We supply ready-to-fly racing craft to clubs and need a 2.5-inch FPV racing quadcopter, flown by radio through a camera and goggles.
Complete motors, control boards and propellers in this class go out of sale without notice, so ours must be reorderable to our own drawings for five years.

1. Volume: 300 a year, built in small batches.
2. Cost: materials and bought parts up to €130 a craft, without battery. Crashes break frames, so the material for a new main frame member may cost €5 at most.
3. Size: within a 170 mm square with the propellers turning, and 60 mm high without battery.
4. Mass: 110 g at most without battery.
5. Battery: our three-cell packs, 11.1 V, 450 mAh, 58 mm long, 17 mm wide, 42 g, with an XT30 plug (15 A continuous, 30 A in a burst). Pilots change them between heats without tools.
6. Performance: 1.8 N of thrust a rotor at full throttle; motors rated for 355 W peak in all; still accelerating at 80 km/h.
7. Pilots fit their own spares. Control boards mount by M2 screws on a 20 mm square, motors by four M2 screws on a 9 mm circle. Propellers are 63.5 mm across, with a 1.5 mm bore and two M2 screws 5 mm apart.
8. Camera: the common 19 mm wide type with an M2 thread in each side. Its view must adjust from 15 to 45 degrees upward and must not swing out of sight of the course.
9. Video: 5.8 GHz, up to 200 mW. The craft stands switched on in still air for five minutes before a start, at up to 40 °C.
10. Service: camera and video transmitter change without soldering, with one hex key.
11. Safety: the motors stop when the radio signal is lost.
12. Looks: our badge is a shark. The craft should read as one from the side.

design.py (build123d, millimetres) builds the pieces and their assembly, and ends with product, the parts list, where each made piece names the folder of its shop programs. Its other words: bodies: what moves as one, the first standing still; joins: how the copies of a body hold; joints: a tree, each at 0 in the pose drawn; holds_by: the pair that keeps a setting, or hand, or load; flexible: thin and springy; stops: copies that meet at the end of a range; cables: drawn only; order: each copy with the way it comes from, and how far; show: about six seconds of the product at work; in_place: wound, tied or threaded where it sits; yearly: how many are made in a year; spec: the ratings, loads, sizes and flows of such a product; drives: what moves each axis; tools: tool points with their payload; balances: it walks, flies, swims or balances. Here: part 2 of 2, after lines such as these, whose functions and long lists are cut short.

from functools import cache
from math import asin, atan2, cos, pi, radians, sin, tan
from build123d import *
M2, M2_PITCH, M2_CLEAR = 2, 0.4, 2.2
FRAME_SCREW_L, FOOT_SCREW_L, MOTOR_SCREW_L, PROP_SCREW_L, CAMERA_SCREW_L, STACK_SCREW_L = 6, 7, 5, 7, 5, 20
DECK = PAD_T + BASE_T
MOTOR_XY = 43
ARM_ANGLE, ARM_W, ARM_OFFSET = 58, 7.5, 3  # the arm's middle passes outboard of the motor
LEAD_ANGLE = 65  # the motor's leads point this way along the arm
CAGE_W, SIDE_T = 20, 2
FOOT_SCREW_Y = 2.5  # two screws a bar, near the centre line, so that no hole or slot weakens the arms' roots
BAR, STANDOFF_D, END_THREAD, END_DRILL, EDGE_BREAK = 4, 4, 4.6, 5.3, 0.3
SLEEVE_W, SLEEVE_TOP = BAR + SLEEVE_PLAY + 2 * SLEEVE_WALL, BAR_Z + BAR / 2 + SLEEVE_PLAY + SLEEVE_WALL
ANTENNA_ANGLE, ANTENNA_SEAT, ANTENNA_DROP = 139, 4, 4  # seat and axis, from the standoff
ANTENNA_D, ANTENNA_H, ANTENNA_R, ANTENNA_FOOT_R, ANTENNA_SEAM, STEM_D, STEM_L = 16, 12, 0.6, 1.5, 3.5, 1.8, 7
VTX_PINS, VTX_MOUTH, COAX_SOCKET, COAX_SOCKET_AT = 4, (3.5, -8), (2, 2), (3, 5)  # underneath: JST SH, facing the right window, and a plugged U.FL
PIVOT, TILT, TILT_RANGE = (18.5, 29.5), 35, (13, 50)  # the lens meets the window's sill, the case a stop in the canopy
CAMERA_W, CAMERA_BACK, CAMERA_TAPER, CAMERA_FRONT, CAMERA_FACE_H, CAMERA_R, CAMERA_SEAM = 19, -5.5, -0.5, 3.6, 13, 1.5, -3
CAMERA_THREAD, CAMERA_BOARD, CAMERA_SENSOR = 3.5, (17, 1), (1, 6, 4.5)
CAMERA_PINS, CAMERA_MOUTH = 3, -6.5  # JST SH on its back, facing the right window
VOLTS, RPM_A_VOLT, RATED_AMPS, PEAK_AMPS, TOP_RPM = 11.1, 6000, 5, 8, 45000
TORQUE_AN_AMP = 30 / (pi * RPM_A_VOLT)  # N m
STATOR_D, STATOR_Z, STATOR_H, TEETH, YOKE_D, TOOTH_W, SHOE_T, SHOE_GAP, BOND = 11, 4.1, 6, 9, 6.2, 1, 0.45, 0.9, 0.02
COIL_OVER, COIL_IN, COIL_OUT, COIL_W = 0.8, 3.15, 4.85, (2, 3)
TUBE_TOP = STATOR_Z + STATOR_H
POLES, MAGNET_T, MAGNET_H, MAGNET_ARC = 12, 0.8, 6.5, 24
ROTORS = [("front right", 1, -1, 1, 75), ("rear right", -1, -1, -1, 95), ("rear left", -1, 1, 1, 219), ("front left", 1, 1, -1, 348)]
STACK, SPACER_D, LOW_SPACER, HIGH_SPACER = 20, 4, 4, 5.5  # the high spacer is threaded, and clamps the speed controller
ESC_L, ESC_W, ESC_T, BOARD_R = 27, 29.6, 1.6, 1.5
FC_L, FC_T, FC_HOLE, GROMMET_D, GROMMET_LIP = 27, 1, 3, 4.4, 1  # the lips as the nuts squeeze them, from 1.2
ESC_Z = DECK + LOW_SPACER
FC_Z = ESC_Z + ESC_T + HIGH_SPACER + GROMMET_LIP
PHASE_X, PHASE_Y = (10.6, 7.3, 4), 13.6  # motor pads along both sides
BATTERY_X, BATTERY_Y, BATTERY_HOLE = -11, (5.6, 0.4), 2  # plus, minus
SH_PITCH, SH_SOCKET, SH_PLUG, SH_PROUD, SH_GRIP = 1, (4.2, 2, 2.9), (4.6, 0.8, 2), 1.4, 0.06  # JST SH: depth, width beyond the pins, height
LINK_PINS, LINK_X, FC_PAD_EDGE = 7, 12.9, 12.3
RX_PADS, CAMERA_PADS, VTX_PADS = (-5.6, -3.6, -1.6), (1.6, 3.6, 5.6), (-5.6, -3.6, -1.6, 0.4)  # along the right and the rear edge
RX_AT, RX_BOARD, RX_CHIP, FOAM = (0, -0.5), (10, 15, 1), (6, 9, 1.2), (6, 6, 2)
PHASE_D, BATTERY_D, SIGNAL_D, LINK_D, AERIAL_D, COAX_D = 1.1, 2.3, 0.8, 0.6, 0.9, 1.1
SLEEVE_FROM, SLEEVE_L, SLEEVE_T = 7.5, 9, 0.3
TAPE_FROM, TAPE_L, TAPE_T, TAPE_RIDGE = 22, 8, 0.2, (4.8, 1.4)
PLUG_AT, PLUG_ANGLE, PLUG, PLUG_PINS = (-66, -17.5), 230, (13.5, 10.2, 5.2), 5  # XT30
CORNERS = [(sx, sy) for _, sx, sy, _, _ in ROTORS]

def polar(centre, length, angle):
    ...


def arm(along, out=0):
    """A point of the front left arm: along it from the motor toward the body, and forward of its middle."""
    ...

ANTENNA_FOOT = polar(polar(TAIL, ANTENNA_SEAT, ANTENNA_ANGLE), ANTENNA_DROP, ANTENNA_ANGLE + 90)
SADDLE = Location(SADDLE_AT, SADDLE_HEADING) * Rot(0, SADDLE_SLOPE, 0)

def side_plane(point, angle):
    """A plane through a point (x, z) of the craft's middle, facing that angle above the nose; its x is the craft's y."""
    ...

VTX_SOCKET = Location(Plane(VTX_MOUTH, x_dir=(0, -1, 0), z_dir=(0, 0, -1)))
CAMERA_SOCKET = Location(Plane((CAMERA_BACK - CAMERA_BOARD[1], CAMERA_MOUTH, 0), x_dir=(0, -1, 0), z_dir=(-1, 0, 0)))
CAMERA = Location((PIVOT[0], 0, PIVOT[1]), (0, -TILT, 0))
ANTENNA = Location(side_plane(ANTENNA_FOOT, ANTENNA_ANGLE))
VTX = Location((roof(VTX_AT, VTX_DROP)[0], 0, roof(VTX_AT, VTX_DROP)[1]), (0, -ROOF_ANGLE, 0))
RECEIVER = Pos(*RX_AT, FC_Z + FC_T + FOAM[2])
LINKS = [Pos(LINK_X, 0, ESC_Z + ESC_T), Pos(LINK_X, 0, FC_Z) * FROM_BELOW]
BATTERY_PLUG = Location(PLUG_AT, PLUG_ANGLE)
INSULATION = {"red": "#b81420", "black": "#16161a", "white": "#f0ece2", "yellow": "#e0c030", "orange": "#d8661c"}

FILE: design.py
def cable(d, colour, *points):
    """A lead through points (x, y, z), each with the way it runs there; a leading body name puts a point on that body."""
    through = []
    for point in points:
        body, place, way = point if isinstance(point[0], str) else ("frame", *point)
        through.append([body, [round(v, 2) for v in Vector(place)], [round(v, 3) for v in Vector(way).normalized()]])
    return {"d": d, "finish": f"{INSULATION[colour]} plastic", "through": through}


def on(place, point, way):
    """A point and a direction of a placed piece, in the craft's frame."""
    start = (place * Pos(*point)).position
    return start, (place * Pos(Vector(point) + way)).position - start


def phase_lead(sx, sy, k):
    """From a coil out through the motor's foot, along the arm in sleeve and tape, and up to pad k."""
    motor, across = Location((MOTOR_XY, MOTOR_XY, DECK), LEAD_ANGLE + 180), (1 - k) * PHASE_D
    down_arm, pad_z = (*polar((0, 0), -1, ARM_ANGLE), 0), ESC_Z + ESC_T + PHASE_D / 2
    in_sleeve, in_tape = PHASE_D / 2 + SLEEVE_T + 0.05, DECK + PHASE_D / 2 + 0.1
    climb = [[((21, 13.9, 7), (-1, 0, 0.4)), ((16, 13.8, 10.2), (-1, 0, 0.6)), ((PHASE_X[0], PHASE_Y, pad_z), (-1, 0, 0))],
             [((21, 15, 6.3), (-1, 0.1, 0.2)), ((14, 15.9, 9.2), (-1, 0, 0.55)), ((PHASE_X[1], PHASE_Y + 0.4, pad_z), (-1, -0.7, 0))],
             [((21, 16.1, 5.9), (-1, 0.1, 0.1)), ((11, 16.8, 8.6), (-1, 0, 0.5)), ((PHASE_X[2], PHASE_Y + 0.4, pad_z), (-1, -0.9, 0))]][k]
    way = [on(motor, (4, across, STATOR_Z - COIL_OVER), (0.35, 0, -1)), on(motor, (SLEEVE_FROM, across, in_sleeve), (1, 0, 0)),
           on(motor, (SLEEVE_FROM + SLEEVE_L, across, in_sleeve), (1, 0, 0)),
           ((*arm(TAPE_FROM, across), in_tape), down_arm), ((*arm(TAPE_FROM + TAPE_L - 1, across), in_tape), down_arm), *climb]
    flip = lambda v: (sx * Vector(v).X, sy * Vector(v).Y, Vector(v).Z)
    return cable(PHASE_D, "orange", *[(flip(place), flip(heading)) for place, heading in way])


def battery_lead(k):
    """From its pad past the capacitor, over the lead guide and under the tie; it touches no metal of the frame."""
    y, side = BATTERY_Y[k], 1 - 2 * k
    pad_z, half = ESC_Z + ESC_T + BATTERY_D / 2, side * BATTERY_D / 2
    return cable(BATTERY_D, ("red", "black")[k], ((BATTERY_X, y, pad_z + 0.2), (-1, 0.3 * k, 0.1)), ((-18, 3 + 1.1 * half, pad_z + 0.8), (-1, -0.1, 0.05)),
                 ((-23.5 - 0.4 * half, 0.9 + half, SLEEVE_TOP + BATTERY_D / 2 + 0.2), (-1, -0.6, 0)), on(SADDLE, (0, -half, BATTERY_D / 2), (1, 0, 0)),
                 ((-36.5 - 0.5 * half, -8.3 + half, 8.3 + half / 3), (-1, -0.5, -0.25)), ((-45, -10 + half, 7.6 + half / 3), (-1, -0.1, 0.05)),
                 ((-55, -11 + half, 8 + half / 3), (-1, -0.3, -0.1)), on(BATTERY_PLUG, (0, -side * PLUG_PINS / 2, PLUG[2] / 2), (1, 0, -0.2)))


def plug_pin(socket, pins, k):
    """Where wire k enters the plug in that socket, and the way in."""
    return on(socket, (SH_PROUD, (k - (pins - 1) / 2) * SH_PITCH, SH_SOCKET[2] / 2), (-1, 0, 0))


def link_wire(k):
    low, high = plug_pin(LINKS[0], LINK_PINS, k)[0], plug_pin(LINKS[1], LINK_PINS, LINK_PINS - 1 - k)[0]
    middle = (low + high) / 2
    return cable(LINK_D, ("red", "black", "white", "white", "yellow", "white", "white")[k],
                 (low, (1, 0, -0.1)), (middle + (2.8, 0, -2.1), (1, 0, 0)), (middle + (4.9, 0, 0), (0, 0, 1)), (middle + (2.8, 0, 2.1), (-1, 0, 0)), (high, (-1, 0, -0.1)))


FC_TOP = FC_Z + FC_T + SIGNAL_D / 2


def receiver_wire(k):
    x = RX_PADS[k]
    return cable(SIGNAL_D, ("red", "black", "yellow")[k], ((x, -FC_PAD_EDGE, FC_TOP), (0.5, -0.1, 1)), ((x + 2.6, -11, FC_TOP + 3.4), (0.7, 1, 0.3)),
                 on(RECEIVER, (x + 4.6, -RX_BOARD[1] / 2 + 1, RX_BOARD[2] + SIGNAL_D / 2), (0.2, 1, -0.3)))


def camera_wire(k):
    """A loop in the right window, with slack for the whole tilt."""
    return cable(SIGNAL_D, ("yellow", "black", "red")[k], ((CAMERA_PADS[k], -FC_PAD_EDGE, FC_TOP), (1, -0.3, 0.8)),
                 ((8 + 0.9 * k, -14.2, 24.2 - 0.9 * k), (1, 0, 0.8)), ("camera", *plug_pin(CAMERA * CAMERA_SOCKET, CAMERA_PINS, CAMERA_PINS - 1 - k)))


def transmitter_wire(k):
    """A loop in the right window, long enough to pull the plug clear of the cage."""
    y, bend = VTX_PADS[k], 2.8 + (VTX_PINS - 1 - k) * SH_PITCH
    x = VTX_MOUTH[0] - (VTX_PINS - 1) / 2 * SH_PITCH - 2.5
    mouth, level = VTX_MOUTH[1] - SH_PROUD, -SH_SOCKET[2] / 2
    return cable(SIGNAL_D, ("red", "black", "yellow", "white")[k], ((-FC_PAD_EDGE, y, FC_TOP), (1, 0, 0.4)),
                 on(VTX, (x - bend - 0.3, mouth, level + 0.5), (0.4, -1, 0)), on(VTX, (x, mouth - bend, level), (1, 0, 0)), plug_pin(VTX * VTX_SOCKET, VTX_PINS, k))


# Supply: a 3S lithium polymer pack, 11.1 V (12.6 V full), through the XT30 plug and two 18 AWG leads to the speed controller.
#   The pack, 450 mAh and 17 wide, is the payload and is not fitted. As on all such craft it has no main fuse: pulling the plug isolates it,
# the radio's arming switch and loss of signal stop the motors.
# VBAT 11.1 V, 25 A at most: four bridges, each to its motor by three phase leads. Rotor position comes from the back EMF, and the bridges brake.
#   Each bridge's processor keeps its drive within 2.5 V of the back EMF, reckoned for a full pack: 8 A through the loop's 0.31 ohm, also in
#   a punch or a stall. It shuts the bridge off when commutation is lost, and throttles back when its own temperature sensor passes 100 C.
#   A 0.5 milliohm shunt and its amplifier give the pack's current to the flight controller, which allows 25 A for 5 s and 14 A for good (5 A a motor).
#   The return runs to the shunt on three heavy ground planes.
# VBAT 11.1 V, 0.5 A, through a 1.5 A fuse and the link lead to the flight controller.
# 3.3 V, 0.05 A, from a regulator on the speed controller: its four processors and the current amplifier.
# 5 V, 1 A, from the converter on the flight controller: camera (0.15 A) and video transmitter (0.4 A; it stays at 25 mW until the craft is armed).
# 4.6 V, 0.25 A, through one diode from the 5 V or another from USB: receiver (0.1 A) and the 3.3 V regulator. USB reaches nothing else.
#   A TVS array behind the USB socket guards its two data lines.
# 3.3 V, 0.15 A, from that regulator: processor, inertial sensor, text overlay and status light.
# Link lead: VBAT (which the flight controller also measures), ground, four DShot lines and the current signal.
# Video: camera, overlay chip, transmitter, coaxial lead, antenna.
# Service: the right side plate lifts off after its four screws; both plugs then pull out sideways, and three more screws free the cage.
cables = [
    *[phase_lead(sx, sy, k) for sx, sy in CORNERS for k in range(3)],
    *[battery_lead(k) for k in range(2)],
    *[link_wire(k) for k in range(LINK_PINS)],
    *[receiver_wire(k) for k in range(3)],
    *[camera_wire(k) for k in range(3)],
    *[transmitter_wire(k) for k in range(4)],
    cable(COAX_D, "black", on(ANTENNA, (0, 0, -STEM_L), (0, 0, -1)), ((-13, 2.4, 19.3), (1, 0.6, 0)), on(VTX, (-5, 4.6, -1.8), (1, 0.2, 0.2)),
          on(VTX, (COAX_SOCKET_AT[0] - COAX_SOCKET[0] / 2, COAX_SOCKET_AT[1], -COAX_SOCKET[1] / 2), (1, 0, 0))),
    cable(AERIAL_D, "white", on(RECEIVER, (RX_BOARD[0] / 2 - 0.6, -RX_BOARD[1] / 2 + 1, RX_BOARD[2] + AERIAL_D / 2), (0.2, -1, 0)), ((5.3, -12.6, 24.4), (0.1, -0.4, 1)),
          ((9.5, -13.2, 27.8), (1, 0, 0)), ((16.1, -13.2, 23), (1, 0, -1.2)), ((20.7, -13.2, 19.7), (1, 0, -0.2))),  # receiver aerial
]


# ---------------------------------------------------------------- product

def copies(name, count, group=0):
    """The names of that many copies; group picks the later sets."""
    return [f"{name}-{group * count + k + 1}" for k in range(count)]


def propeller(k):
    return f"Propeller {'CCW' if ROTORS[k][3] > 0 else 'CW'}-{k // 2 + 1}"


def button_screw(length, finish="blackened steel"):
    return {"bought": f"button head hex socket screw M2x{length} with nylon locking patch", "material": "steel", "finish": finish,
            "threads": [{"male": True, "d": M2, "pitch": M2_PITCH, "from": [0, 0, 0], "to": [0, 0, -length]}]}


def tapped(start, end):
    return {"male": False, "d": M2, "pitch": M2_PITCH, "from": list(start), "to": list(end)}


def put(*names, way=(0, 0, 1), travel=25, **more):
    return {"put": list(names), "from": list(way), "travel": travel, **more}


def motor_steps(k):
    """North poles go into every other notch of the cap, then the south poles; the cured bell is spun, and balanced with epoxy putty."""
    n, outer, inner, magnets = k + 1, copies("Bearing outer ring", 2, k), copies("Bearing inner ring", 2, k), copies("Magnet", POLES, k)
    return [{"group": f"bell {n}", "steps": [{"put": [f"Bell cap-{n}"]}, put(f"Shaft-{n}", way=BELOW), put(f"Flux ring-{n}", way=BELOW),
                                             put(*magnets[0::2], way=BELOW), put(*magnets[1::2], way=BELOW)]},
            {"group": f"motor {n}", "steps": [{"put": [f"Motor base-{n}"]}, put(outer[0], inner[0], way=BELOW), put(outer[1], inner[1]),
                                              put(f"Stator core-{n}", f"Winding-{n}"), put(f"@bell {n}"), put(f"Thrust washer-{n}", way=BELOW),
                                              put(f"E-clip-{n}", way=(*polar((0, 0), -1, ROTORS[k][4]), 0), travel=10)]},
            put(f"@motor {n}"), put(*copies("Motor screw", 4, k), way=BELOW)]


BELOW, RIGHT, LEFT, AHEAD = (0, 0, -1), (0, -1, 0), (0, 1, 0), (1, 0, 0)
END_THREADS = [tapped((0, 0, s * CAGE_W / 2), (0, 0, s * (CAGE_W / 2 - END_THREAD))) for s in (1, -1)]
CAMERA_UNIT = "micro FPV camera 19 mm, 1200 lines, 5 V 0.15 A"
STATOR_UNIT = "wound brushless motor stator 1106, 9 teeth, 6000 rpm/V, 11.1 V, 5 A in the propeller's wash, 8 A for 5 s"
BEARING_UNIT = "ball bearing 681X ZZ 1.5 x 4 x 2"
STRAP_UNIT = "hook-and-loop battery strap 12 mm with buckle"
CAMERA_COPIES = ["Camera case-1", "Camera board-1", "Lens barrel-1", "Lens glass-1"]

product = {
    "name": "2.5-inch FPV racing quadcopter",
    "yearly": 300,
    "pieces": {
        "Base": {"folder": "base", "material": "phenolic laminate", "finish": "#1b1b1d plastic"},
        "Side plate": {"folder": "side_plate", "material": "phenolic laminate", "finish": "#1b1b1d plastic"},
        "Canopy": {"folder": "canopy", "material": "PA12", "finish": "#b3142e plastic"},
        "Lead guide": {"folder": "lead_guide", "material": "PA12", "finish": "black plastic"},
        "Foot bar": {"folder": "foot_bar", "material": "aluminium 6061-T6", "finish": "black anodised",
                     "threads": [*END_THREADS, *[tapped((0, -BAR / 2, z), (0, BAR / 2, z)) for z in (FOOT_SCREW_Y, -FOOT_SCREW_Y)]]},
        "Standoff": {"folder": "standoff", "material": "aluminium 6061-T6", "finish": "black anodised", "threads": END_THREADS},
        "Battery pad": {"folder": "battery_pad", "material": "rubber", "finish": "#5c1420 rubber"},
        "Skid plate": {"folder": "skid_plate", "material": "PA12", "finish": "black plastic"},
        "Motor base": {"folder": "motor_base", "material": "aluminium 6061-T6", "finish": "black anodised"},
        "Bell cap": {"folder": "bell_cap", "material": "aluminium 6061-T6", "finish": "black anodised"},
        "Flux ring": {"folder": "flux_ring", "material": "mild steel S235", "finish": "blackened steel"},
        "Propeller CCW": {"folder": "propeller_ccw", "material": "PA6", "finish": "white plastic"},
        "Propeller CW": {"folder": "propeller_cw", "material": "PA6", "finish": "white plastic"},
        "Speed controller": {"folder": "speed_controller", "material": "FR4", "finish": "black plastic"},
        "Flight controller": {"folder": "flight_controller", "material": "FR4", "finish": "black plastic"},
        "Stator core": {"bought": STATOR_UNIT, "material": "steel", "finish": "#3f7a4a paint", "grams": 1.3},
        "Winding": {"bought": STATOR_UNIT, "material": "copper", "finish": "copper", "grams": 1},
        "Magnet": {"bought": "neodymium arc magnet N52H 6.5 x 2.6 x 0.8", "material": "steel", "finish": "nickel", "grams": 0.11},
        "Shaft": {"bought": "hardened and ground motor shaft 1.5 x 18.5, knurled, with collar and clip groove", "material": "stainless steel 420", "finish": "stainless steel"},
        "Bearing outer ring": {"bought": BEARING_UNIT, "material": "steel", "finish": "stainless steel", "grams": 0.1},
        "Bearing inner ring": {"bought": BEARING_UNIT, "material": "steel", "finish": "stainless steel", "grams": 0.04},
        "Thrust washer": {"bought": "brass shim washer 1.55 x 2.3 x 0.2", "material": "brass C260", "finish": "brass"},
        "E-clip": {"bought": "E-clip for a 1.2 mm groove", "material": "spring steel", "finish": "blackened steel", "flexible": True},
        "Cage screw": button_screw(FRAME_SCREW_L),
        "Foot screw": button_screw(FOOT_SCREW_L),
        "Motor screw": button_screw(MOTOR_SCREW_L),
        "Propeller screw": button_screw(PROP_SCREW_L, "stainless steel"),
        "Camera screw": button_screw(CAMERA_SCREW_L, "stainless steel"),
        "Stack screw": button_screw(STACK_SCREW_L),
        "Stack nut": {"bought": "ISO10511 M2", "finish": "blackened steel"},
        "Low spacer": {"bought": "nylon spacer 4 x 2.2 x 4", "material": "PA6", "finish": "black plastic"},
        "High spacer": {"bought": "round nylon spacer 4 x 5.5, threaded M2", "material": "PA6", "finish": "black plastic", "threads": [tapped((0, 0, 0), (0, 0, HIGH_SPACER))]},
        "Grommet": {"bought": "silicone damping grommet M2 for a 3 mm hole", "material": "silicone", "finish": "black rubber"},
        "Friction washer": {"bought": "nylon washer 5 x 2.2 x 0.5", "material": "PA6", "finish": "black plastic"},
        "Capacitor": {"bought": "low-ESR polymer capacitor 220 uF 25 V", "material": "aluminium", "finish": "#1c1f4a plastic", "grams": 0.5},
        "Link socket": {"bought": "JST SH socket, 7 ways, side entry", "material": "PA6", "finish": "#d9d2bd plastic", "grams": 0.2},
        "Link plug": {"bought": "JST SH plug, 7 ways", "material": "PA6", "finish": "#d9d2bd plastic", "grams": 0.1},
        "Transmitter plug": {"bought": "JST SH plug, 4 ways", "material": "PA6", "finish": "#d9d2bd plastic", "grams": 0.06},
        "Camera plug": {"bought": "JST SH plug, 3 ways", "material": "PA6", "finish": "#d9d2bd plastic", "grams": 0.05},
        "Foam tape": {"bought": "double-sided foam tape 2 mm", "material": "foam", "finish": "dark grey rubber"},
        "Receiver": {"bought": "2.4 GHz radio receiver module, 4.5 to 5.5 V, 0.1 A", "material": "FR4", "finish": "#202a24 plastic", "grams": 1.5},
        "Video transmitter": {"bought": "5.8 GHz video transmitter module 25 to 200 mW, 5 V 0.4 A", "material": "FR4", "finish": "#5a5148 plastic", "grams": 2.5},
        "Antenna": {"bought": "5.8 GHz circularly polarised stub antenna", "material": "ABS", "finish": "black plastic", "grams": 2.5},
        # The case's two threads are brass inserts
        "Camera case": {"bought": CAMERA_UNIT, "material": "ABS", "finish": "#e2431c plastic", "grams": 2,
                        "threads": [tapped((0, s * CAMERA_W / 2, 0), (0, s * (CAMERA_W / 2 - CAMERA_THREAD), 0)) for s in (1, -1)]},
        "Camera board": {"bought": CAMERA_UNIT, "material": "FR4", "finish": "black plastic", "grams": 1.5},
        "Lens barrel": {"bought": CAMERA_UNIT, "material": "ABS", "finish": "black plastic", "grams": 1.3},
        "Lens glass": {"bought": CAMERA_UNIT, "material": "glass", "finish": "clear", "grams": 0.2},
        "Battery plug": {"bought": "XT30 battery plug, male, 12.6 V 15 A (30 A peak)", "material": "PA6", "finish": "yellow plastic", "grams": 1},
        "Battery strap": {"bought": STRAP_UNIT, "material": "fabric", "finish": "black fabric", "grams": 1},
        "Strap buckle": {"bought": STRAP_UNIT, "material": "steel", "finish": "nickel", "grams": 0.2},
        "Lead sleeve": {"bought": "heat-shrink sleeve 3.2 mm", "material": "HDPE", "finish": "#1d2026 plastic", "flexible": True},
        "Arm tape": {"bought": "PVC insulating tape", "material": "PVC", "finish": "#1d2026 plastic", "flexible": True},
        "Cable tie": {"bought": "cable tie 1.8 mm", "material": "PA6", "finish": "black plastic", "flexible": True},
    },
    "bodies": {
        "frame": ["Base-1"],
        **{f"{name} rotor": [f"Bell cap-{k + 1}", f"Flux ring-{k + 1}", f"Shaft-{k + 1}", f"Thrust washer-{k + 1}", f"E-clip-{k + 1}", propeller(k),
                             *copies("Magnet", POLES, k), *copies("Bearing inner ring", 2, k), *copies("Propeller screw", 2, k)] for k, (name, *_) in enumerate(ROTORS)},
        "camera": [*CAMERA_COPIES, "Camera plug-1", *copies("Camera screw", 2), *copies("Friction washer", 2)],
    },
    "joins": [
        *[join for k in range(4) for join in (
            [f"Stator core-{k + 1}", f"Motor base-{k + 1}", "glue"], [f"Flux ring-{k + 1}", f"Bell cap-{k + 1}", "glue"], [f"Shaft-{k + 1}", f"Bell cap-{k + 1}", "press"],
            [f"E-clip-{k + 1}", f"Shaft-{k + 1}", "snap"], [f"Arm tape-{k + 1}", "Base-1", "glue"],
            *[[magnet, f"Flux ring-{k + 1}", "glue"] for magnet in copies("Magnet", POLES, k)],
            *[[ring, f"Motor base-{k + 1}", "glue"] for ring in copies("Bearing outer ring", 2, k)])],
        ["Battery pad-1", "Base-1", "glue"], ["Capacitor-1", "Speed controller-1", "solder"], ["Capacitor-1", "Speed controller-1", "glue"],
        ["Link socket-1", "Speed controller-1", "solder"], ["Link socket-2", "Flight controller-1", "solder"],
        ["Link plug-1", "Link socket-1", "press"], ["Link plug-2", "Link socket-2", "press"],
        ["Transmitter plug-1", "Video transmitter-1", "press"], ["Camera plug-1", "Camera board-1", "press"],
        ["Foam tape-1", "Flight controller-1", "glue"], ["Receiver-1", "Foam tape-1", "glue"], ["Antenna-1", "Canopy-1", "glue"],
        ["Cable tie-1", "Lead guide-1", "tie"],
    ],
    "joints": [
        *[{"name": f"{name} rotor", "type": "hinge", "on": "frame", "moves": f"{name} rotor", "at": [sx * MOTOR_XY, sy * MOTOR_XY, DECK + TUBE_TOP / 2], "axis": [0, 0, turn]}
          for name, sx, sy, turn, _ in ROTORS],
        {"name": "camera tilt", "type": "hinge", "on": "frame", "moves": "camera", "at": [PIVOT[0], 0, PIVOT[1]], "axis": [0, -1, 0],
         "range": [angle - TILT for angle in TILT_RANGE], "holds_by": ["Friction washer-1", "Side plate-1"]},
    ],
    "stops": [{"joint": "camera tilt", "at": angle - TILT, "between": [copy, "Canopy-1"]} for angle, copy in zip(TILT_RANGE, ("Lens barrel-1", "Camera case-1"))],
    # A rotor hovers at 16,000 rpm on 2 A. At 8 A it lifts 150 to 180 g at 35,000 rpm; it reaches its top speed only in fast flight.
    "drives": [{"joint": f"{name} rotor", "by": [f"Stator core-{k + 1}", f"Flux ring-{k + 1}"], "speed": TOP_RPM * 6, "brake": False,
                "rated": round(RATED_AMPS * TORQUE_AN_AMP, 4), "peak": round(PEAK_AMPS * TORQUE_AN_AMP, 4)}
               for k, (name, *_) in enumerate(ROTORS)],
    "tools": [{"on": "Battery pad-1", "at": [0, 0, 0], "payload_kg": 0.042}],
    "balances": True,
    "cables": cables,
    "order": [
        {"put": ["Base-1"]},
        *[step for k in range(4) for step in motor_steps(k)],
        put("Battery pad-1", way=BELOW), put("Skid plate-1"), {"put": ["Battery strap-1", "Strap buckle-1"], "in_place": "threaded"},
        {"group": "rear foot", "steps": [{"put": ["Lead guide-1"]}, put("Foot bar-2", way=LEFT)]},  # before the battery leads, which lie over it
        put("@rear foot"), put(*copies("Foot screw", 2, 1), way=BELOW),
        put(*copies("Stack screw", 4), way=BELOW), put(*copies("Low spacer", 4)),
        {"group": "power board", "steps": [{"put": ["Speed controller-1"]}, put("Link socket-1"), put("Capacitor-1")]},
        {"put": copies("Lead sleeve", 4), "in_place": "threaded"}, put("@power board"), put("Battery plug-1"), {"put": ["Cable tie-1"], "in_place": "tied"},
        {"put": copies("Arm tape", 4), "in_place": "wound"}, put(*copies("High spacer", 4)),
        {"group": "control board", "steps": [{"put": ["Flight controller-1"]}, put("Link socket-2", way=BELOW), put(*copies("Grommet", 4)), put("Foam tape-1"), put("Receiver-1")]},
        put("@control board"), put(*copies("Stack nut", 4)), put(*copies("Link plug", 2), way=AHEAD, travel=10),
        {"group": "camera", "steps": [{"put": CAMERA_COPIES}]},
        {"group": "cage", "steps": [  # open on the right; the antenna's lead is laid into its slit and plugged from below
            {"put": ["Canopy-1"]}, put("Antenna-1", way=side_plane(ANTENNA_FOOT, ANTENNA_ANGLE).z_dir), put("Standoff-1", way=LEFT), put("Video transmitter-1", way=LEFT),
            put("Foot bar-1", way=LEFT), put("Side plate-2", way=LEFT), put("Cage screw-4", "Cage screw-5", way=LEFT),
            put("Friction washer-2", way=RIGHT), put("@camera", way=RIGHT), put("Camera screw-2", way=LEFT)]},
        put("@cage", travel=40), put(*copies("Foot screw", 2), way=BELOW), put("Cage screw-6", way=LEFT),
        put("Transmitter plug-1", "Camera plug-1", way=RIGHT, travel=8), put("Friction washer-1", way=RIGHT),
        put("Side plate-1", travel=45), put(*copies("Cage screw", 3), "Camera screw-1", way=RIGHT),
        put(*[propeller(k) for k in range(4)]), put(*copies("Propeller screw", 8)),
    ],
    "show": [
        {"move": {"camera tilt": TILT_RANGE[0] - TILT}, "seconds": 0.7},
        {"move": {"camera tilt": TILT_RANGE[1] - TILT}, "seconds": 0.8},
        {"light": True, "seconds": 0.3},
        {"move": {f"{name} rotor": 360 for name, *_ in ROTORS}, "seconds": 1.2},
        {"move": {f"{name} rotor": 3240 for name, *_ in ROTORS}, "seconds": 3, "steady": True},
    ],
    "spec": {
        "grams": 87,
        "volts": VOLTS, "watts": round(4 * VOLTS * PEAK_AMPS),  # the four motors' peak ratings
        "mates": [["Base-1", "holes 20"]],
        "loads": [{"on": propeller(k), "newtons": 1.8, "way": [0, 0, 1]} for k in range(4)],  # full thrust
    },
}
